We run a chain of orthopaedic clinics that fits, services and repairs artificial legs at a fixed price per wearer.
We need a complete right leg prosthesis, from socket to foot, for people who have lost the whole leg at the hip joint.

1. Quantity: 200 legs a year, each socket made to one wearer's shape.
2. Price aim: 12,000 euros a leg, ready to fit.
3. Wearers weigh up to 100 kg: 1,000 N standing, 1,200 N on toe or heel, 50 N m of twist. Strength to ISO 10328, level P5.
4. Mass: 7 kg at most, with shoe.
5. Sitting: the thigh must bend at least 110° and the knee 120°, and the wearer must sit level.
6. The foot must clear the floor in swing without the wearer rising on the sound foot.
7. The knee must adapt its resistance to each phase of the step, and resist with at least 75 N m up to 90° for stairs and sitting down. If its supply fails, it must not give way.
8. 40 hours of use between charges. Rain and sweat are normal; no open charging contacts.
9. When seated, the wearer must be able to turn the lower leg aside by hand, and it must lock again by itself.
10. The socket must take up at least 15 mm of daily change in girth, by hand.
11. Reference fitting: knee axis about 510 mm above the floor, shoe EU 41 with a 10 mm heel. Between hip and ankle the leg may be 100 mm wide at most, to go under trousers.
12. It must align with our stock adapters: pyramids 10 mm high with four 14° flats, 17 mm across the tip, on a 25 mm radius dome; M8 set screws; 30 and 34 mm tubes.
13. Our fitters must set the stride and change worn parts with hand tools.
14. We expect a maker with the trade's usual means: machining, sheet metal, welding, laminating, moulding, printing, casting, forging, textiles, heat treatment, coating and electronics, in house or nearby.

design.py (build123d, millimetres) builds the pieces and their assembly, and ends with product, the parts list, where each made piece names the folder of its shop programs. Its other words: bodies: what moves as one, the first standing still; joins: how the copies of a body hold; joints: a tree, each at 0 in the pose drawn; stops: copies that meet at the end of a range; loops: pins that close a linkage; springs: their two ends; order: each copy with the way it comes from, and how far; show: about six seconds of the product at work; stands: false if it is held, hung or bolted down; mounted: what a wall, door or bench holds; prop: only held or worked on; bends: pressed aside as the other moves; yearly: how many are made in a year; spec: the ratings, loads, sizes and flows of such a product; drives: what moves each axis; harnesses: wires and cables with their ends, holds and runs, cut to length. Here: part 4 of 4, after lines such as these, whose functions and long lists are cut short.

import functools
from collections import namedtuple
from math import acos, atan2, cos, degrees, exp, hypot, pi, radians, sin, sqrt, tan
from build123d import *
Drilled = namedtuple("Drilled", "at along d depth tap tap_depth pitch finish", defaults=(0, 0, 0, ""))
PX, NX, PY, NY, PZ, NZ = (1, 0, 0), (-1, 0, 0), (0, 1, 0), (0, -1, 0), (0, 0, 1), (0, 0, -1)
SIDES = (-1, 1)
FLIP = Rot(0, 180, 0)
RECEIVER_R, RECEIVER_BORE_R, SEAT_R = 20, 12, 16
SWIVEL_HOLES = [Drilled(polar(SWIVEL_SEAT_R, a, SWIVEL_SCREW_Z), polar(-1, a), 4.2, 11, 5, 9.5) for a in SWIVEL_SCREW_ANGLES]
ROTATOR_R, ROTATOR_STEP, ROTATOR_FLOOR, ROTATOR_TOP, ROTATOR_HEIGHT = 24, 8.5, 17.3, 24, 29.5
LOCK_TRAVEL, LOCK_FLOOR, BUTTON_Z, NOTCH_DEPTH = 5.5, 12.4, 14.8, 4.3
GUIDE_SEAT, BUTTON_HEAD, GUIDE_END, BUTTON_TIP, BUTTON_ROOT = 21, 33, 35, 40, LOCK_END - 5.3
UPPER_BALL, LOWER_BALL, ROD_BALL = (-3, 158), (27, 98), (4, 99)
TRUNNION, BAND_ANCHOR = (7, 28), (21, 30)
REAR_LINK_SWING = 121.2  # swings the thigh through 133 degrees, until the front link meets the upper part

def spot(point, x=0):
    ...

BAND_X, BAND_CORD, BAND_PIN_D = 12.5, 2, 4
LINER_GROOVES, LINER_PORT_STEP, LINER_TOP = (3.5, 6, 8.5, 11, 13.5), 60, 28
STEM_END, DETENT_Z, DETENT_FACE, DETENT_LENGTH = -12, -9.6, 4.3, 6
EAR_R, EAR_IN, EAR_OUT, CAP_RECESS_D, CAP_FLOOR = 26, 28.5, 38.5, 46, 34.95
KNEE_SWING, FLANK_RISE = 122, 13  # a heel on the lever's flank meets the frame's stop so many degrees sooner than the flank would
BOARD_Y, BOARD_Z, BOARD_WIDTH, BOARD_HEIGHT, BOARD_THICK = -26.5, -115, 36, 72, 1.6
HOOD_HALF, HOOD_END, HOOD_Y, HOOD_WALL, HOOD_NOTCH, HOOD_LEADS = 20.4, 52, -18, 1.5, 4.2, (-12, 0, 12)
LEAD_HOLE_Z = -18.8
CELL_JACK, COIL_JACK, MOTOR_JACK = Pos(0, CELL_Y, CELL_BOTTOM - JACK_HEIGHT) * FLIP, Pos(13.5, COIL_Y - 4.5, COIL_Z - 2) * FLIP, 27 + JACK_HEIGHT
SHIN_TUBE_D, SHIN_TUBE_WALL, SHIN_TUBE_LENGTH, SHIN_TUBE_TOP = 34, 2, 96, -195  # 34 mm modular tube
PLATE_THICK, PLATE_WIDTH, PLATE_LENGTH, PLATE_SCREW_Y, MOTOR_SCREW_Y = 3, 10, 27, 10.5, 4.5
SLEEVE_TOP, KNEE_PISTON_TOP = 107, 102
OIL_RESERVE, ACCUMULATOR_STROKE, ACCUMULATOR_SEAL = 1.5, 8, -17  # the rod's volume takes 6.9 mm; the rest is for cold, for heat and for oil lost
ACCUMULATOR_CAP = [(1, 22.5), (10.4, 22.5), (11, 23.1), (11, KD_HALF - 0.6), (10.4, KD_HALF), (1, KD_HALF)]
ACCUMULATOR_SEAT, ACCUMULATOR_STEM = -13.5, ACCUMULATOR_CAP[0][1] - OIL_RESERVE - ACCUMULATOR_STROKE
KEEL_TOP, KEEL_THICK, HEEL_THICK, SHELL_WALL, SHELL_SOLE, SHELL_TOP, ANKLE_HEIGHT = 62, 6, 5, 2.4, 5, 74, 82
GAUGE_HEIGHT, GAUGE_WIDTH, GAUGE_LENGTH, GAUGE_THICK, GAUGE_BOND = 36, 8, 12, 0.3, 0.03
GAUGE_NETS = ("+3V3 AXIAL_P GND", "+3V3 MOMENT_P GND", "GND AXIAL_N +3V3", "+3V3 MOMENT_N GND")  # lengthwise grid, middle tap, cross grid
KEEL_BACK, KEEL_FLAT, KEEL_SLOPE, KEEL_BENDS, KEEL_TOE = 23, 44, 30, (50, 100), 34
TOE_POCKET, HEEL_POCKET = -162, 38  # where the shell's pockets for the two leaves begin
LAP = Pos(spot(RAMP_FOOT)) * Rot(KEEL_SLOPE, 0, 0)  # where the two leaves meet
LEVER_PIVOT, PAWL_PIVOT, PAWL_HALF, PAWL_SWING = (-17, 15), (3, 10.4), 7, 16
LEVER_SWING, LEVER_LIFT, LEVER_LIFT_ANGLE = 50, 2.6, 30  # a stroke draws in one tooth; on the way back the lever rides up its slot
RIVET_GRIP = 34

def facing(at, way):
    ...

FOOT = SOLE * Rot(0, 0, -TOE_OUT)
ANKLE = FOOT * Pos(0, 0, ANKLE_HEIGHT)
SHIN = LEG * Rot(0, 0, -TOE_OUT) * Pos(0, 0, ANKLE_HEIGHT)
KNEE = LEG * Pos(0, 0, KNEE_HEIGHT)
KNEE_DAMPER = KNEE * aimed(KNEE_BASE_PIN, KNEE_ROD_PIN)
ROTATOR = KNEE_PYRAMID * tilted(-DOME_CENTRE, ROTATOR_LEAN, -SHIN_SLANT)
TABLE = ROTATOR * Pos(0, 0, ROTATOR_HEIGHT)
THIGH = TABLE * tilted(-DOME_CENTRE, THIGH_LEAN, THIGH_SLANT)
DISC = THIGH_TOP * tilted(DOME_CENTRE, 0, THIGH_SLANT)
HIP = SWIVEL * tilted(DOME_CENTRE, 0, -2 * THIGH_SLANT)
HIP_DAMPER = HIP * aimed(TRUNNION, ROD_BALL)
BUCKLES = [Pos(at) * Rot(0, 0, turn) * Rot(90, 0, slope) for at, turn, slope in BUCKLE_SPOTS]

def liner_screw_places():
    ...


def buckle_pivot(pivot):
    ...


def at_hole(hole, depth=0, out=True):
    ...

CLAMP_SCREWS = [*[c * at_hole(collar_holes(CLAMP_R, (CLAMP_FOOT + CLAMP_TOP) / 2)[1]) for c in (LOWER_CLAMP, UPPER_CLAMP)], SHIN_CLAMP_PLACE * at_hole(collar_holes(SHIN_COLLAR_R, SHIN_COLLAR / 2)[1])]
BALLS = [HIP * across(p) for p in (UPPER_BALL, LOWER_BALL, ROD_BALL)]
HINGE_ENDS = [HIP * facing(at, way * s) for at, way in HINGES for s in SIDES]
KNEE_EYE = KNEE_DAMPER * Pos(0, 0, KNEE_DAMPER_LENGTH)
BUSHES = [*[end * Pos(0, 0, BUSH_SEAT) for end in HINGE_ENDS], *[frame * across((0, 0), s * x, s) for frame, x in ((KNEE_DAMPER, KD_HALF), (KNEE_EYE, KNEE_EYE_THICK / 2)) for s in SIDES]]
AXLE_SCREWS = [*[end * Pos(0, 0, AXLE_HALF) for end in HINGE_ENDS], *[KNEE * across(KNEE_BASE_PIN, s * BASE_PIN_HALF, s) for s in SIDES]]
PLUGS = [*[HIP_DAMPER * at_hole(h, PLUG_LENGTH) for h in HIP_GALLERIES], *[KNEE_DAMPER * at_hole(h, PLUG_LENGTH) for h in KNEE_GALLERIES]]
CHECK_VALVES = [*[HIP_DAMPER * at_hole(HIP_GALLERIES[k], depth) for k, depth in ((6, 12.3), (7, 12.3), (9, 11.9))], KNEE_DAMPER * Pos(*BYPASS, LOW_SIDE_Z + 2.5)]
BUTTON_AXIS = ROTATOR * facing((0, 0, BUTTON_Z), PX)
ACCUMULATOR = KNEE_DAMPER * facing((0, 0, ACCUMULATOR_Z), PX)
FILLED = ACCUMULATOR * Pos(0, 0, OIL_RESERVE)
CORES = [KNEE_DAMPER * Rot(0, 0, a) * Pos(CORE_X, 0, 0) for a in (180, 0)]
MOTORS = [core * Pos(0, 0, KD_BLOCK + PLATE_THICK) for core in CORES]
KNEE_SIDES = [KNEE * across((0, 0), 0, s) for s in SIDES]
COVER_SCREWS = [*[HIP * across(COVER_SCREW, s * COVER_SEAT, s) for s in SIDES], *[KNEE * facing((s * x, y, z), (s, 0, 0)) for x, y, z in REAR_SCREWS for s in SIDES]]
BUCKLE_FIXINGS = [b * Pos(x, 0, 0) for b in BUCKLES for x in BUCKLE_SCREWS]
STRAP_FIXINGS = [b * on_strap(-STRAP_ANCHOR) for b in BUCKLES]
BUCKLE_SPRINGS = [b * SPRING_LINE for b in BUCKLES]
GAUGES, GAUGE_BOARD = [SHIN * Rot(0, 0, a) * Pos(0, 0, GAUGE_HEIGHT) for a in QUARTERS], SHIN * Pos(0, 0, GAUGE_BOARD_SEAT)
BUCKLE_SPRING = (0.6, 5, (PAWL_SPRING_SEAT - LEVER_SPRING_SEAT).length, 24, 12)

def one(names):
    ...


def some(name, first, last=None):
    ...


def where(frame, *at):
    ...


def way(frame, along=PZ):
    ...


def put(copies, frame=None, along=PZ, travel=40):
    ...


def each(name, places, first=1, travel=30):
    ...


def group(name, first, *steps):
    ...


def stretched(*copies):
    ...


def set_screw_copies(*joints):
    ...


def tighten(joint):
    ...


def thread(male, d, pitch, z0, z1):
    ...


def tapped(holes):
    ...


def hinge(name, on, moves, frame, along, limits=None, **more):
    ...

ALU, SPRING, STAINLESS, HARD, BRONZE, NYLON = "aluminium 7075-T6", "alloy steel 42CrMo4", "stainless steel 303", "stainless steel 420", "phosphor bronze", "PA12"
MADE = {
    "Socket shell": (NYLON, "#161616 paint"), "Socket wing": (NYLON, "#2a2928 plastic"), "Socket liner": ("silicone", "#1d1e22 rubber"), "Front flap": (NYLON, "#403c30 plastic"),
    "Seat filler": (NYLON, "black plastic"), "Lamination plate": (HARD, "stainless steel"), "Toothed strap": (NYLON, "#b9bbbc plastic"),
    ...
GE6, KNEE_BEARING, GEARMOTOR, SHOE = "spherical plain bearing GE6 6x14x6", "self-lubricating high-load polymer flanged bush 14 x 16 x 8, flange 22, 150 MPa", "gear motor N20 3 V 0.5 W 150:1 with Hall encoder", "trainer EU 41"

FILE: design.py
STANDARD = {"Buckle rivet": f"RIVET 3x{RIVET_GRIP}", "Buckle screw": "ISO10642 M3x8", "Small insert": "INSERT M3x4", "Liner screw": "ISO7380 M4x5", "Strap screw": "ISO7380 M5x8", "Strap insert": "INSERT M5x6",
            "Hip bolt": "ISO7380 M8x25", "Hip nut": "ISO4032 M8", "Swivel bolt": "ISO7380 M8x16", "Core pin": "ISO2338 2x5", "Axle lock": "ISO4026 M4x4", "Upper ball pin": "ISO2338 6x36", "Lower ball pin": "ISO2338 6x24",
            "Band pin": "ISO2338 4x6", "Needle seal": "ORING 2.4x1", "Hip rod seal": "ORING 6x1.5", "Hip gland seal": "ORING 14x1.5",
            "Stem seal": "ORING 6x1", "Filler screw": "ISO4026 M8x6", "Swivel screw": "ISO4026 M5x10", "Clamp screw": "ISO4762 M5x16",
            "Short set screw": "ISO4026 M8x12", "Medium set screw": "ISO4026 M8x14", "Long set screw": "ISO4026 M8x16", "Knee axle lock": "ISO4026 M6x10", "Angle magnet": "MAGNET 6x2.5",
            "Lap screw": "ISO7380 M4x10", "Pyramid dowel": "ISO2338 4x10",
            "Knee rod seal": "ORING 8x1.5", "Knee gland seal": "ORING 22x1.5", "Accumulator seal": "ORING 17x1.5", "Motor screw": "ISO4762 M1.6x3",
            "Plate screw": "ISO4762 M2.5x8", "Board screw": "ISO4762 M2x5", "Cover screw": "ISO7380 M3x8", "Foot bolt": "ISO4762 M10x16", "Foot dowel": "ISO2338 4x10",
            "Leaf bolt": "ISO7380 M6x20", "Leaf nut": "ISO7040 M6"}
UNITS = {  # name, material, finish, grams, threads
    "Liner nut": ("flat sleeve nut M4 x 5.5, head 10", "brass C360", "chrome", 1, [thread(False, 4, 0.7, -1, -6.5)]), "Thrust washer": ("PTFE-lined thrust washer 8x14x1", BRONZE, "bronze", 0.8),
    "Axle screw": ("wafer head screw M5x8, head 12, with thread lock patch", "stainless steel 304", "stainless steel", 2.5, [thread(True, 5, 0.8, 0, -8)]),
    "Knee axle screw": ("wafer head screw M5x8, head 16, with thread lock patch", "stainless steel 304", "stainless steel", 3.6, [thread(True, 5, 0.8, 0, -8)]),
    "Elastic band": ("endless polyurethane round belt 2 x 130, 85 Shore A", "TPU", "#a8823c rubber", 0.5),
    "Hip piston seal": ("step-cut PTFE piston ring 14 x 11.6 x 1.9", "PTFE", "white plastic", 0.2),
    "Knee piston seal": ("energised PTFE glide ring 20 x 17.6 x 1.9", "PTFE", "white plastic", 0.3),
    "Bush": ("self-lubricating high-load polymer flanged bush 8 x 10 x 8, flange 13, 150 MPa", "PPS-GF40", "black plastic", 0.4),
    "Liner detent": ("spring ball plunger M3 x 6 with thread lock patch", "stainless steel 304", "stainless steel", 0.2, [thread(True, 3, 0.5, 0, DETENT_LENGTH)]),
    "Charging valve": ("self-sealing charging valve M6 x 8, 200 bar", "stainless steel 304", "stainless steel", 1.2, [thread(True, 6, 1, 0, -8)]),
    "Motor sleeve": ("adhesive-lined heat-shrink sleeve 19/6 x 27", "TPE", "black rubber", 0.5),
    "Joint ball": (GE6, "bearing steel 100Cr6", "chrome", 2), "Joint race": (GE6, "bearing steel 100Cr6", "steel", 2.4),
    "Compensator": ("closed-cell NBR foam cord 7 x 21", "foam", "black foam", 0.2), "Gallery plug": ("expander sealing plug 4 x 4", "stainless steel 304", "stainless steel", 0.35),
    "Check valve": ("insert check valve 3 x 4.5, 280 bar", "stainless steel 304", "stainless steel", 0.2),
    "Refill valve": ("insert check valve 8 x 6.5, 280 bar", "stainless steel 304", "stainless steel", 1.8),
    "Knee bearing outer": (KNEE_BEARING, "PPS-GF40", "black plastic", 0.8),
    "Valve motor": (GEARMOTOR, "brass C260", "zinc steel", 10, tapped([Drilled((0, s * MOTOR_SCREW_Y, 0), PZ, 1.25, 2.5, 1.6, 2.5) for s in SIDES])),
    "Valve motor shaft": (GEARMOTOR, "stainless steel 304", "steel", 1),
    "Battery": ("Li-ion pack 18650 3.6 V 3.4 Ah with protection, thermistor and lead", "PVC", "#2a62b8 plastic", 50),
    "Charging coil": ("inductive charging receiver coil 5 V 2.5 W with rectifier and lead", "copper", "copper", 5),
    "Strain gauge": ("foil strain gauge, 90 degree tee rosette as a half bridge, 2 x 1 kOhm, 8 x 12, with three leads", "PET", "#b8862c plastic", 0.04),
    "Sock": ("ribbed sock", "fabric", "#77725f fabric", 20), "Trainer upper": (SHOE, "fabric", "#cbc2b8 fabric", 100), "Trainer tongue": (SHOE, "fabric", "#7d7a70 fabric", 10),
    "Trainer collar": (SHOE, "fabric", "black fabric", 10), "Trainer pull loop": (SHOE, "fabric", "black fabric", 0.5), "Trainer heel": (SHOE, "foam", "#2b2b2d foam", 60),
    "Trainer toe cap": (SHOE, "rubber", "#262622 rubber", 3), "Trainer laces": (SHOE, "fabric", "black fabric", 5), "Trainer midsole": (SHOE, "foam", "#d5cec6 foam", 80), "Trainer outsole": (SHOE, "rubber", "#262622 rubber", 110),
}
WORN = [name for name in UNITS if name.startswith(("Sock", "Trainer"))]
BUCKLE_NAMES = ("upper", "lower")
VALVES = ("flexion valve", "extension valve")


def on_board(reference, board="Main board-1", **more):
    return {"board": board, "ref": reference, **more}


def on_unit(copy, by, mouth, **more):
    return {"on": copy, "by": by, "at": where(mouth), "out": way(mouth), "row": way(mouth, PX), **more}


def taped(at, along=PZ):
    return {"by": "tape", "on": "Knee frame-1", "at": where(KNEE, *at), "along": way(KNEE, along)}


def sealed(x, end):
    """Where a lead leaves the board's hood, at its upper (1) or lower end."""
    return {**taped((x, -33.8 if end > 0 else -29.2, BOARD_Z + end * (HOOD_END - HOOD_WALL / 2)), (0, 0, end)), "by": "glue"}


def pin_to_pin(nets, colours, amps, size):
    return [[net, f"board.{k}", f"unit.{k}", f"{size} {colour}", load] for k, (net, colour, load) in enumerate(zip(nets.split(), colours.split(), amps), 1)]


# Supply: VBAT, 3.6 V, 0.9 A at most, from the battery (J4, battery lead) through a 1.25 A fuse, and backed behind the fuse by a 0.47 F reserve; +3V3, 60 mA, from VBAT through the MCP1700, for processor,
# sensors and radio; +5V, 0.25 A, from the coil (J5, coil lead) to the MCP73831 charger, which the processor stops when the cell's thermistor reads under 0 or over 45 C.
# Valve motors: a bridge of four MOSFETs each, on VBAT, 0.4 A stalled; their Hall encoders go to the processor, and count from the cores' end stops (J1 and J2, valve leads). Each setting is approached from the open side.
# Knee angle: MT6701 over a diametrally poled magnet, on I2C (J3, angle lead), zeroed at the extension stop. Axial load and ankle moment: two 1 kOhm bridges in the ankle adapter, on INA333 amplifiers (J6, load lead).
# The inertial sensor sits on the main board. Hip, rotator and foot are unpowered.
# There is no brake and no stop button. When VBAT fails or runs low, and after a watchdog reset, the processor turns the flexion valve to its stance setting and beeps: 0.2 J of the reserve's 1 J.
HARNESSES = [
    *[{"name": f"{name.capitalize()} lead", "after": "Board screw-4",
       "ends": {"board": on_board(f"J{k}", keyed=key), "unit": on_unit(f"Valve motor-{k}", "JST SH 6", motor * Pos(0, 0, MOTOR_JACK), keyed=key)},
       "holds": {"hood": sealed(HOOD_LEADS[s + 1], 1)}, "runs": [["board", 20, "hood", 96, where(KNEE, s * 15, -28, -42), where(KNEE, s * 21, -6, -36), "unit"]],
       "wires": pin_to_pin(f"{net}_M1 {net}_M2 +3V3 {net}_A {net}_B GND", "red white blue yellow green black", (0.4, 0.4, 0.01, 0.01, 0.01, 0.01), "AWG32 silicone")}
      for k, name, net, motor, s, key in zip((1, 2), VALVES, ("FLEX", "EXT"), MOTORS, SIDES, ("white housings", "black housings"))],
    {"name": "Angle lead", "after": "Board screw-4", "ends": {"board": on_board("J3"), "unit": on_board("J1", "Angle board-1")},
     "holds": {"hood": sealed(HOOD_LEADS[1], 1), "wall": taped((-19, -31, -40), (-1, 0.3, 0.5)), "ear": taped((-27.4, -12, -29), (0, 1, 0.5)), "seal": {**taped((-30, 0, LEAD_HOLE_Z - 1.8), NX), "by": "glue"}},
     "runs": [["board", 20, "hood", 34, "wall", 27, "ear", 17, "seal", 56, *[where(KNEE * Rot(a, 0, 0), -EAR_OUT, 0, LEAD_HOLE_Z - 1) for a in (20, 45, 72)], "unit"]],
     "wires": pin_to_pin("GND +3V3 SDA SCL", "black red blue yellow", [0.02] * 4, "AWG32 silicone")},

    *[{"name": f"Gauge lead {k}", "after": "Gauge board-1",
       "ends": {"board": on_board(f"J{k}", "Gauge board-1", out=way(SHIN, NZ)),
                "unit": {**on_unit(f"Strain gauge-{k}", "lead", gauge * facing((RECEIVER_BORE_R - GAUGE_BOND - GAUGE_THICK, 0, GAUGE_LENGTH - 2), (-1, 0, 1)), pitch=1), "row": way(gauge, PY)}},
       "runs": [["board", 120, "unit"]], "wires": pin_to_pin(nets, "red white black", [0.002] * 3, "AWG32 PTFE")} for k, (gauge, nets) in enumerate(zip(GAUGES, GAUGE_NETS), 1)],
    {"name": "Load lead", "after": "@shin tube", "ends": {"board": on_board("J6"), "unit": on_board("J5", "Gauge board-1", after="Gauge board-1")},
     "holds": {"hood": sealed(HOOD_LEADS[1], -1)}, "runs": [["board", 16, "hood"], {"via": ["hood", 95, where(KNEE, 0, -8, SHIN_TUBE_TOP), "unit"], "cover": "twisted"}],
     "wires": pin_to_pin("+3V3 AXIAL_P AXIAL_N MOMENT_P MOMENT_N GND", "red green white yellow blue black", [0.01] * 6, "AWG30 PTFE")},
    {"name": "Battery lead", "after": "Board screw-4", "ends": {"board": on_board("J4"), "unit": on_unit("Battery-1", "JST GH 3", KNEE * CELL_JACK)},
     "holds": {"hood": sealed(HOOD_LEADS[0], -1), "wall": taped((-28.5, -12, -190), (0, 1, -0.6))},
     "runs": [["board", 16, "hood", 39, "wall", 105, where(KNEE, -22, 22, -203), where(KNEE, -6, 32, -202), "unit"]],
     "wires": pin_to_pin("CELL NTC GND", "red white black", (0.9, 0.01, 0.9), "AWG28 silicone")},
    {"name": "Coil lead", "after": "Board screw-4", "ends": {"board": on_board("J5"), "unit": on_unit("Charging coil-1", "JST GH 2", KNEE * COIL_JACK)},
     "holds": {"hood": sealed(HOOD_LEADS[2], -1), "wall": taped((28.5, -12, -190), (0, 1, -0.6))},
     "runs": [["board", 16, "hood", 39, "wall", 120, where(KNEE, 22, 25, -200), "unit"]],
     "wires": pin_to_pin("+5V GND", "red black", (0.3, 0.3), "AWG28 silicone")},
]

product = {
    "name": "Right hip disarticulation leg prosthesis",
    "yearly": 200,
    "pieces": {
        **{name: {"folder": name.lower().replace(" ", "_"), **dict(zip(("material", "finish", "threads"), row))} for name, row in MADE.items()},
        **{name: {"bought": size, **({"finish": "stainless steel", "material": "stainless steel 304"} if size.startswith(("ISO7380", "ISO10")) else {})} for name, size in STANDARD.items()},
        **{name: {"bought": STANDARD[name], "material": "bearing steel 100Cr6"} for name in ("Upper ball pin", "Lower ball pin", "Pyramid dowel")},  # hardened, to ISO 8734
        **{name: {**dict(zip(("bought", "material", "finish", "grams", "threads"), row)), **({"prop": True} if name in WORN else {})} for name, row in UNITS.items()},
    },
    "bodies": {
        "socket": ["Socket shell-1"],
        **{f"{name} lever": [f"Buckle lever-{k}"] for k, name in enumerate(BUCKLE_NAMES, 1)},
        **{f"{name} pawl": [f"Buckle pawl-{k}"] for k, name in enumerate(BUCKLE_NAMES, 1)},
        "rear link": ["Rear link-1", *some("Bush", 4)],
        "front link": ["Front link-1", "Rod pin-1", "Joint ball-3", *some("Joint race", 2), *some("Short spacer", 2)],
        "thigh": [*one("Hip housing, Hip cover, Valve plug, Hip buffer, Lower ball pin, Pyramid, Swivel receiver, Swivel disc, Swivel bolt, Thrust sleeve, Thigh tube, Turntable, Timing washer"), "Hip axle-2", "Axle lock-2", "Joint ball-2",
                  *some("Axle screw", 3, 4), *some("Long spacer", 3, 4), *some("Elastic band", 2), *some("Band pin", 2), *some("Cover screw", 2), *some("Swivel screw", 3), *some("Tube clamp", 2),
                  *some("Clamp screw", 2), *some("Trunnion bush", 2), *some("Pyramid dowel", 2), *set_screw_copies(0, 1, 2)],
        "hip damper": [*one("Hip damper body, Cylinder liner, Hip gland, Hip gland seal, Stem seal, Compensator, Filler screw, Liner detent"), *some("Trunnion pin", 2), *some("Throttle needle", 2),
                       *some("Needle seal", 2), *some("Hip rod seal", 2), *some("Gallery plug", 10), *some("Check valve", 3)],
        "hip piston": [*one("Hip piston, Hip rod, Hip rod eye, Hip piston seal, Hip stop ring"), "Joint race-3"],
        "knee head": [*one("Knee head, Rotator body, Rotator ring, Button guide, Button spring, Knee axle, Knee axle screw, Knee axle lock, Angle magnet, Knee rod pin"), "Knee pyramid-1",
                      "Timing washer-2", *some("Pyramid dowel", 3, 4), *some("Knee bearing inner", 2), *set_screw_copies(3)],
        "button": one("Button, Lock pin"),
        "shin": [*one("Knee frame, Rear cover, Knee bumper, Damper pin, Main board, Angle board, Battery, Charging coil, Shin clamp, Shin tube, Ankle adapter, Gauge board, Foot adapter, Foot bolt, Foot dowel"),
                 "Board hood-1", *some("Strain gauge", 4), "Clamp screw-3", *some("Knee bearing outer", 2), *some("Knee cap", 2), *some("Axle screw", 5, 6), *some("Board screw", 4), *some("Cover screw", 3, 6), *some("Small insert", 5, 8),
                 *set_screw_copies(4)],
        "knee damper": [*one("Knee damper body, Knee sleeve, Knee gland, Knee gland seal, Accumulator spring, Accumulator cap"), *some("Bush", 5, 6),
                        *some("Knee rod seal", 2), *some("Gallery plug", 11, len(PLUGS)), "Check valve-4", "Refill valve-1", *some("Motor plate", 2), *some("Valve motor", 2), *some("Motor screw", 4),
                        *some("Plate screw", 4), *some("Motor sleeve", 2), "Charging valve-1"],
        "accumulator": one("Accumulator piston, Accumulator seal"),
        "knee piston": [*one("Knee piston, Knee rod, Knee rod eye, Knee piston seal, Knee stop ring"), *some("Bush", 7, 8)],
        **{name: [f"Valve core-{k}", f"Core pin-{k}", f"Valve motor shaft-{k}", f"Stem seal-{k + 1}"] for k, name in enumerate(VALVES, 1)},
        "foot": [*one("Keel, Heel leaf, Foot shell"), *some("Leaf bolt", 2), *some("Leaf nut", 2), *one(", ".join(WORN))],
    },
    "joins": [
        *[[a, b, "glue"] for a, b in map(one, ("Socket wing, Socket shell", "Lamination plate, Socket shell", "Seat filler, Lamination plate", "Front flap, Socket shell", "Hip buffer, Hip housing",
                                               "Knee bumper, Knee frame", "Shin clamp, Knee frame", "Ankle adapter, Shin tube", "Gauge board, Ankle adapter", "Angle magnet, Knee axle",
                                               "Angle board, Knee cap", "Charging coil, Rear cover", "Button guide, Rotator body", "Board hood, Knee frame", "Foot dowel, Foot adapter"))],
        *[[f"{a}-{k}", f"{b}-{k}", "glue"] for a, b in (("Core pin", "Valve core"), ("Motor sleeve", "Valve motor")) for k in (1, 2)],
        *[[copy, "Lamination plate-1", "glue"] for copy in some("Bolt sleeve", 2)],
        *[[copy, "Ankle adapter-1", "glue"] for copy in some("Strain gauge", 4)],
        # Threads bonded with locking compound. All other screws in metal, the throttles excepted, get a grade that can be undone
        *[[a, b, "glue"] for a, b in map(one, ("Pyramid, Hip housing", "Hip gland, Hip damper body", "Filler screw, Hip damper body", "Hip piston, Hip rod", "Hip rod eye, Hip rod",
                                               "Rotator ring, Rotator body", "Button, Lock pin", "Knee piston, Knee rod", "Knee rod eye, Knee rod", "Accumulator cap, Knee damper body"))],
        ["Knee pyramid-1", "Knee head-1", "glue"],
        *[[a, b, "press"] for a, b in map(one, ("Upper ball pin, Hip upper part", "Lower ball pin, Hip housing", "Rod pin, Front link", "Hip stop ring, Hip rod", "Knee stop ring, Knee rod",
                                                "Knee rod pin, Knee head", "Knee sleeve, Knee damper body", "Hip stop pad, Hip upper part"))],
        # The knurled inserts are melted in, and gallery plugs and check valves are expanded in their holes
        *[[copy, f"{seat}-1", "press"] for seat, copies in {
            "Socket shell": [*some("Small insert", 2), "Strap insert-2"], "Socket wing": [*some("Small insert", 3, 4), "Strap insert-1"], "Rear cover": some("Small insert", 5, 8),
            "Rear link": some("Bush", 4), "Front link": some("Joint race", 2), "Hip rod eye": ["Joint race-3"], "Knee head": some("Pyramid dowel", 3, 4),
            "Hip housing": [*some("Band pin", 2), *some("Trunnion bush", 2), *some("Pyramid dowel", 2)],
            "Hip damper body": [*some("Trunnion pin", 2), *some("Gallery plug", 10), *some("Check valve", 3)], "Knee rod eye": some("Bush", 7, 8),
            "Knee damper body": [*some("Bush", 5, 6), *some("Gallery plug", 11, len(PLUGS)), "Check valve-4", "Refill valve-1"],
            "Knee frame": [*some("Knee bearing outer", 2), *some("Knee cap", 2)]}.items() for copy in copies],
        ["Valve plug-1", "Hip cover-1", "snap"], ["Battery-1", "Rear cover-1", "snap"],
        ["Tube clamp-1", "Thigh tube-1", "clamp"], ["Tube clamp-2", "Thigh tube-1", "clamp"], ["Shin clamp-1", "Shin tube-1", "clamp"],
        ["Sock-1", "Foot shell-1", "rests"],  # it is pulled over the whole foot
    ],
    "joints": [
        hinge("hip", "socket", "rear link", HINGE_ENDS[1], PZ, [0, REAR_LINK_SWING], holds_by="load"),
        hinge("hip skew hinge", "rear link", "thigh", HINGE_ENDS[3], PZ),
        {**hinge("hip front ball", "socket", "front link", BALLS[0], NZ), "type": "ball"},
        hinge("hip damper rock", "thigh", "hip damper", HIP_DAMPER, PX),
        {**hinge("hip damper stroke", "hip damper", "hip piston", HIP_DAMPER * Pos(0, 0, LINER_TOP), NZ), "type": "slide"},
        hinge("rotator", "thigh", "knee head", ROTATOR * Pos(0, 0, ROTATOR_FLOOR), PZ, after={"rotator button": LOCK_TRAVEL}, holds_by=one("Lock pin, Turntable")),
        {**hinge("rotator button", "knee head", "button", BUTTON_AXIS * Pos(0, 0, GUIDE_SEAT), NZ, [0, LOCK_TRAVEL]), "type": "slide"},
        hinge("knee", "knee head", "shin", KNEE, PX, [0, KNEE_SWING], holds_by="load"),
        hinge("knee damper rock", "shin", "knee damper", KNEE_DAMPER, PX),
        {**hinge("knee damper stroke", "knee damper", "knee piston", KNEE_DAMPER * Pos(0, 0, SLEEVE_TOP), NZ), "type": "slide"},
        {**hinge("accumulator", "knee damper", "accumulator", FILLED * Pos(0, 0, ACCUMULATOR_SEAL), PZ, [-OIL_RESERVE, ACCUMULATOR_STROKE], holds_by="load"), "type": "slide"},
        *[hinge(name, "knee damper", name, motor, PZ, [0, 90]) for name, motor in zip(VALVES, MOTORS)],
        hinge("foot spring", "shin", "foot", FOOT * Pos(0, KEEL_BACK - KEEL_FLAT - 10, KEEL_TOP - KEEL_THICK / 2), NX, [-6, 4], flexes="Keel-1"),  # both leaves bend along their length; the sole tilts so far under 1,200 N on heel or toe
        *[hinge(f"{name} lever", "socket", f"{name} lever", b * buckle_pivot(LEVER_PIVOT), NZ, [0, LEVER_SWING], holds_by="hand") for name, b in zip(BUCKLE_NAMES, BUCKLES)],
        *[hinge(f"{name} pawl", "socket", f"{name} pawl", b * buckle_pivot(PAWL_PIVOT), NZ, [0, PAWL_SWING], holds_by="hand") for name, b in zip(BUCKLE_NAMES, BUCKLES)],
    ],
    "loops": [
        {"between": ["front link", "thigh"], "type": "ball", "at": where(BALLS[1]), "axis": way(BALLS[1])},
        {"between": ["hip piston", "front link"], "type": "ball", "at": where(BALLS[2]), "axis": way(BALLS[2])},
        {"between": ["knee piston", "knee head"], "at": where(KNEE_EYE), "axis": way(KNEE, PX)},
    ],
    "stops": [
        {"joint": "hip", "at": 0, "between": one("Front link, Hip stop pad")},
        {"joint": "hip", "at": REAR_LINK_SWING, "between": one("Front link, Hip upper part")},
        {"joint": "knee", "at": 0, "between": one("Knee head, Knee bumper")},
        {"joint": "knee", "at": KNEE_SWING, "between": one("Knee head, Knee frame")},
        *[{"joint": name, "at": at, "between": [f"Core pin-{k}", "Knee damper body-1"]} for k, name in enumerate(VALVES, 1) for at in (0, 90)],
        {"joint": "accumulator", "at": -OIL_RESERVE, "between": one("Accumulator piston, Knee damper body")},
        {"joint": "accumulator", "at": ACCUMULATOR_STROKE, "between": one("Accumulator piston, Accumulator cap")},
        *[{"joint": "rotator button", "at": at, "between": one("Lock pin, Rotator body")} for at in (0, LOCK_TRAVEL)],
        *[{"joint": f"{name} {part}", "at": at, "between": [f"Buckle {part}-{k}", f"Buckle base-{k}"]} for k, name in enumerate(BUCKLE_NAMES, 1) for part, at in (("lever", LEVER_SWING), ("pawl", PAWL_SWING))],
    ],
    "springs": [
        *[{"copy": f"Elastic band-{k}", "from": ["thigh", where(HIP, spot(BAND_ANCHOR, s * BAND_X))], "to": ["front link", where(HIP, spot(ROD_BALL, s * BAND_X))]} for k, s in enumerate(SIDES, 1)],
        {"copy": "Accumulator spring-1", "from": ["accumulator", where(FILLED, 0, 0, ACCUMULATOR_SEAT)], "to": ["knee damper", where(ACCUMULATOR, 0, 0, ACCUMULATOR_CAP[0][1])]},
        {"copy": "Button spring-1", "from": ["knee head", where(BUTTON_AXIS, 0, 0, GUIDE_SEAT)], "to": ["button", where(BUTTON_AXIS, 0, 0, BUTTON_HEAD)]},
        *[{"copy": f"Buckle spring-{k}", "from": [f"{name} lever", where(p)], "to": [f"{name} pawl", where(p, 0, 0, BUCKLE_SPRING[2])]} for k, (name, p) in enumerate(zip(BUCKLE_NAMES, BUCKLE_SPRINGS), 1)],
    ],
    "bends": [one("Sock, Ankle adapter")],  # the knitted cuff follows the shin as the foot springs
    "drives": [{"joint": name, "by": [f"Valve motor-{k}", f"Valve motor shaft-{k}"], "rated": 0.03, "peak": 0.1, "speed": 600} for k, name in enumerate(VALVES, 1)],
    "harnesses": HARNESSES,
    "order": [
        put("Socket shell-1"),
        group("filler", "Seat filler-1", put(some("Hip nut", 2), HIP, NY)),
        *[{"put": [name], "path": [[0, 4, 0], [0, 0, 9], [0, 27, 15], [40, 0, 300]]} for name in ("Lamination plate-1", "@filler")],
        {"put": ["Front flap-1"], "path": [[0, 25, 0], [280, 0, 0]]},
        put("Socket wing-1", Location(), PX, 260),
        stretched("Socket liner-1"), *each("Liner nut", [p * FLIP for p in liner_screw_places()]), put("Liner screw-1", liner_screw_places()[0]), *each("Lap screw", liner_screw_places()[1:]),
        *each("Small insert", BUCKLE_FIXINGS), *each("Strap insert", STRAP_FIXINGS), *each("Buckle base", BUCKLES), *each("Buckle screw", BUCKLE_FIXINGS),
        *each("Toothed strap", BUCKLES), *each("Strap screw", STRAP_FIXINGS), *each("Buckle pawl", BUCKLES),
        *[step for k, b in enumerate(BUCKLES, 1) for step in (put(f"Buckle rivet-{k}", b, NY), put(f"Buckle spring-{k}", b, NX, 30), put(f"Buckle lever-{k}", b), put(f"Buckle rivet-{k + 2}", b, NY))],
        group("liner", "Cylinder liner-1", stretched("Stem seal-1")),
        group("hip gland", "Hip gland-1", stretched("Hip gland seal-1", *some("Hip rod seal", 2))),
        group("hip piston", "Hip piston-1", stretched("Hip piston seal-1"), put("Hip rod-1", HIP_DAMPER), put("Hip stop ring-1", HIP_DAMPER, PZ, 60)),
        group("hip eye", "Hip rod eye-1", put(["Joint race-3", "Joint ball-3"], HIP, PX), put("Short spacer-1", HIP, NX), put("Short spacer-2", HIP, PX)),
        *[group(f"needle {k}", f"Throttle needle-{k}", stretched(f"Needle seal-{k}")) for k in (1, 2)],
        group("hip damper", "Hip damper body-1", *each("Check valve", CHECK_VALVES[:3]), *each("Gallery plug", PLUGS[:10]), *[put(f"@needle {k}", HIP_DAMPER, NY) for k in (1, 2)],
              *[put(name, HIP_DAMPER, PZ, 70) for name in ("@liner", "@hip piston", "@hip gland", "Compensator-1", "Filler screw-1", "@hip eye")], put("Liner detent-1", HIP_DAMPER, PY)),
        group("front link", "Front link-1", *[put([f"Joint race-{k}", f"Joint ball-{k}"], HIP, PX) for k in (1, 2)],
              put(["Long spacer-1", "Long spacer-3"], HIP, NX), put(["Long spacer-2", "Long spacer-4"], HIP, PX)),
        group("rear link", "Rear link-1", *each("Bush", BUSHES[:2])),
        group("upper part", "Hip upper part-1", put("Hip stop pad-1", HIP, NY)),
        group("hip", "Hip housing-1", *[put(name, HIP, NZ) for name in ("Timing washer-1", "Pyramid-1", some("Pyramid dowel", 2))], put("Hip buffer-1", HIP), put("@hip damper", HIP, PY, 70),
              put(["Trunnion pin-1", "Band pin-1"], HIP, NX), put(["Trunnion pin-2", "Band pin-2"], HIP, PX), put("Trunnion bush-1", HIP, NX), put("Trunnion bush-2", HIP, PX),
              put("@front link", HIP), put(["Lower ball pin-1", "Rod pin-1"], HIP, PX), stretched(*some("Elastic band", 2)),
              put("@upper part", HIP), put("Upper ball pin-1", HIP, PX, 50), put("@rear link", HIP, PY, 70), put(some("Thrust washer", 2), HIP),
              put("Thrust sleeve-1", HINGE_ENDS[3]), *each("Bush", BUSHES[2:4], 3),
              *each("Hip axle", HINGE_ENDS[::2], travel=70), *each("Axle screw", AXLE_SCREWS[:4]), put(some("Axle lock", 2), HIP, PY),
              put("Hip cover-1", HIP, NY), *each("Cover screw", COVER_SCREWS[:2]), put("Valve plug-1", HIP, NY)),
        put(some("Bolt sleeve", 2), HIP, NY), put("@hip", HIP, NY, 90), put(some("Hip bolt", 2), HIP, NY),
        group("swivel", "Swivel disc-1", put("Swivel receiver-1", DISC), put("Swivel bolt-1", DISC), *each("Swivel screw", [DISC * FLIP * at_hole(h) for h in SWIVEL_HOLES])),
        put("@swivel", HIP, NZ), *tighten(0),
        put("Tube clamp-2", DISC, NZ), *tighten(1), put("Thigh tube-1", THIGH, NZ), put("Tube clamp-1", THIGH, NZ), *each("Clamp screw", CLAMP_SCREWS[:2]),
        group("rotator", "Rotator body-1", put("Lock pin-1", ROTATOR), *[put(name, BUTTON_AXIS) for name in one("Button guide, Button spring, Button")],
              put("Turntable-1", ROTATOR), put("Rotator ring-1", ROTATOR)),
        group("knee head", "Knee head-1", *[put(name, KNEE) for name in ("Timing washer-2", "Knee pyramid-1", some("Pyramid dowel", 3, 4))]),
        group("knee gland", "Knee gland-1", stretched("Knee gland seal-1", *some("Knee rod seal", 2))),
        group("knee piston", "Knee piston-1", stretched("Knee piston seal-1"), put("Knee rod-1", KNEE_DAMPER), put("Knee stop ring-1", KNEE_DAMPER, PZ, 100)),
        group("knee eye", "Knee rod eye-1", *each("Bush", BUSHES[6:], 7)),
        group("accumulator", "Accumulator piston-1", stretched("Accumulator seal-1")),
        *[group(f"core {k}", f"Valve core-{k}", stretched(f"Stem seal-{k + 1}"), put(f"Core pin-{k}", CORES[k - 1], NY)) for k in (1, 2)],
        *[group(f"motor {k}", f"Motor plate-{k}", put([f"Valve motor-{k}", f"Valve motor shaft-{k}"], KNEE_DAMPER), put(some("Motor screw", 2 * k - 1, 2 * k), KNEE_DAMPER, NZ),
                put(f"Motor sleeve-{k}", KNEE_DAMPER)) for k in (1, 2)],
        group("knee damper", "Knee damper body-1", put(["Check valve-4", "Refill valve-1"], KNEE_DAMPER, PZ, 90), *each("Gallery plug", PLUGS[10:], 11, 60), *each("Bush", BUSHES[4:6], 5),
              *[put(name, ACCUMULATOR, PZ, 60) for name in ("@accumulator", "Accumulator spring-1", "Accumulator cap-1")],
              *[put(name, KNEE_DAMPER, PZ, 100) for name in ("@core 1", "@core 2", "@motor 1", "@motor 2", some("Plate screw", 4), "Knee sleeve-1", "@knee piston", "@knee gland", "@knee eye")],
              put("Charging valve-1", KNEE_DAMPER, PY), put("@knee head", KNEE, PZ, 70), put("Knee rod pin-1", KNEE, PX, 60)),
        group("rear cover", "Rear cover-1", *each("Small insert", COVER_SCREWS[2:], 5), put("Charging coil-1", KNEE, NY, 60), put("Battery-1", KNEE, NY, 60)),
        group("knee cap", "Knee cap-1", put("Angle board-1", KNEE, PX)),
        group("shin tube", "Ankle adapter-1", put(some("Strain gauge", 4), SHIN, NZ, 60), put("Gauge board-1", SHIN), put("Shin tube-1", SHIN, PZ, 60)),
        group("knee", "Knee frame-1", put("Shin clamp-1", KNEE, NZ, 60), put("Knee bumper-1", KNEE), put("Main board-1", KNEE, PY, 70), put(some("Board screw", 4), KNEE, PY, 70),
              put("@shin tube", KNEE, NZ, 70), *each("Clamp screw", CLAMP_SCREWS[2:], 3), put("Board hood-1", KNEE, PY, 70),
              put("@knee damper", KNEE, PY, 80), put("Damper pin-1", KNEE, PX, 80), *each("Axle screw", AXLE_SCREWS[4:], 5),
              *each("Knee bearing outer", KNEE_SIDES, travel=40), *each("Knee bearing inner", KNEE_SIDES, travel=40),
              put("Knee axle-1", KNEE, NX, 90), put("Knee axle screw-1", KNEE, PX), put("Knee axle lock-1", KNEE, PY), put("Angle magnet-1", KNEE, NX),
              put("@knee cap", KNEE, NX), put("Knee cap-2", KNEE, PX), put("@rear cover", KNEE, PY, 60), *each("Cover screw", COVER_SCREWS[2:], 3)),
        put("@rotator", TABLE, NZ), *tighten(2), put("@knee", KNEE, NZ), *tighten(3),
        group("foot", "Foot adapter-1", put("Foot dowel-1", FOOT, NZ), put("Keel-1", FOOT, NZ), put("Foot bolt-1", FOOT, NZ), put("Heel leaf-1", FOOT * LAP, NZ),
              put(some("Leaf bolt", 2), FOOT * LAP), put(some("Leaf nut", 2), FOOT * LAP, NZ), stretched("Foot shell-1")),
        put("@foot", FOOT, NZ), *tighten(4),
        stretched("Sock-1"), put(one(", ".join(WORN[1:])), FOOT * Rot(45, 0, 0), NY, 200),
    ],
    "show": [{"move": {"rotator": 0, **move}, "seconds": seconds} for seconds, move in (
        (0.4, {"foot spring": 3}),
        (0.7, {"hip": 25, "knee": 58, "accumulator": 3.9, "foot spring": 0}),
        (0.6, {"hip": 38, "knee": 0, "accumulator": 0, "flexion valve": 72, "extension valve": 45}),
        (0.4, {"hip": 24, "knee": 15, "accumulator": 0.9, "foot spring": -4}),
        (0.7, {"hip": 0, "knee": 0, "accumulator": 0, "foot spring": 0}),
        (1.3, {"hip": 98, "knee": 100, "accumulator": 6.4, "extension valve": 0}),
        (0.2, {"rotator button": LOCK_TRAVEL, "flexion valve": 0}),
        (0.7, {"rotator": -70}),
        (0.6, {"rotator": 0}),
        (0.2, {"rotator button": 0}),
        (1.2, {"hip": 0, "knee": 0, "accumulator": 0}),
    )],
    "stands": False,
    "mounted": ["Socket shell-1"],  # strapped to the wearer's pelvis
    "spec": {"grams": 5600, "volts": 3.6, "run_hours": 40,
             "loads": [{"on": "Foot adapter-1", "newtons": 1000, "way": [0, 0, 1], "at": where(ANKLE)},  # a wearer of 100 kg: standing, at toe-off and at heel strike
                       *[{"on": copy, "newtons": 1200, "way": [0, 0, 1], "at": where(FOOT, 0, y, SHELL_SOLE)} for copy, y in (("Keel-1", TOE_POCKET - 3), ("Heel leaf-1", HEEL_POCKET + 3))]]},
}
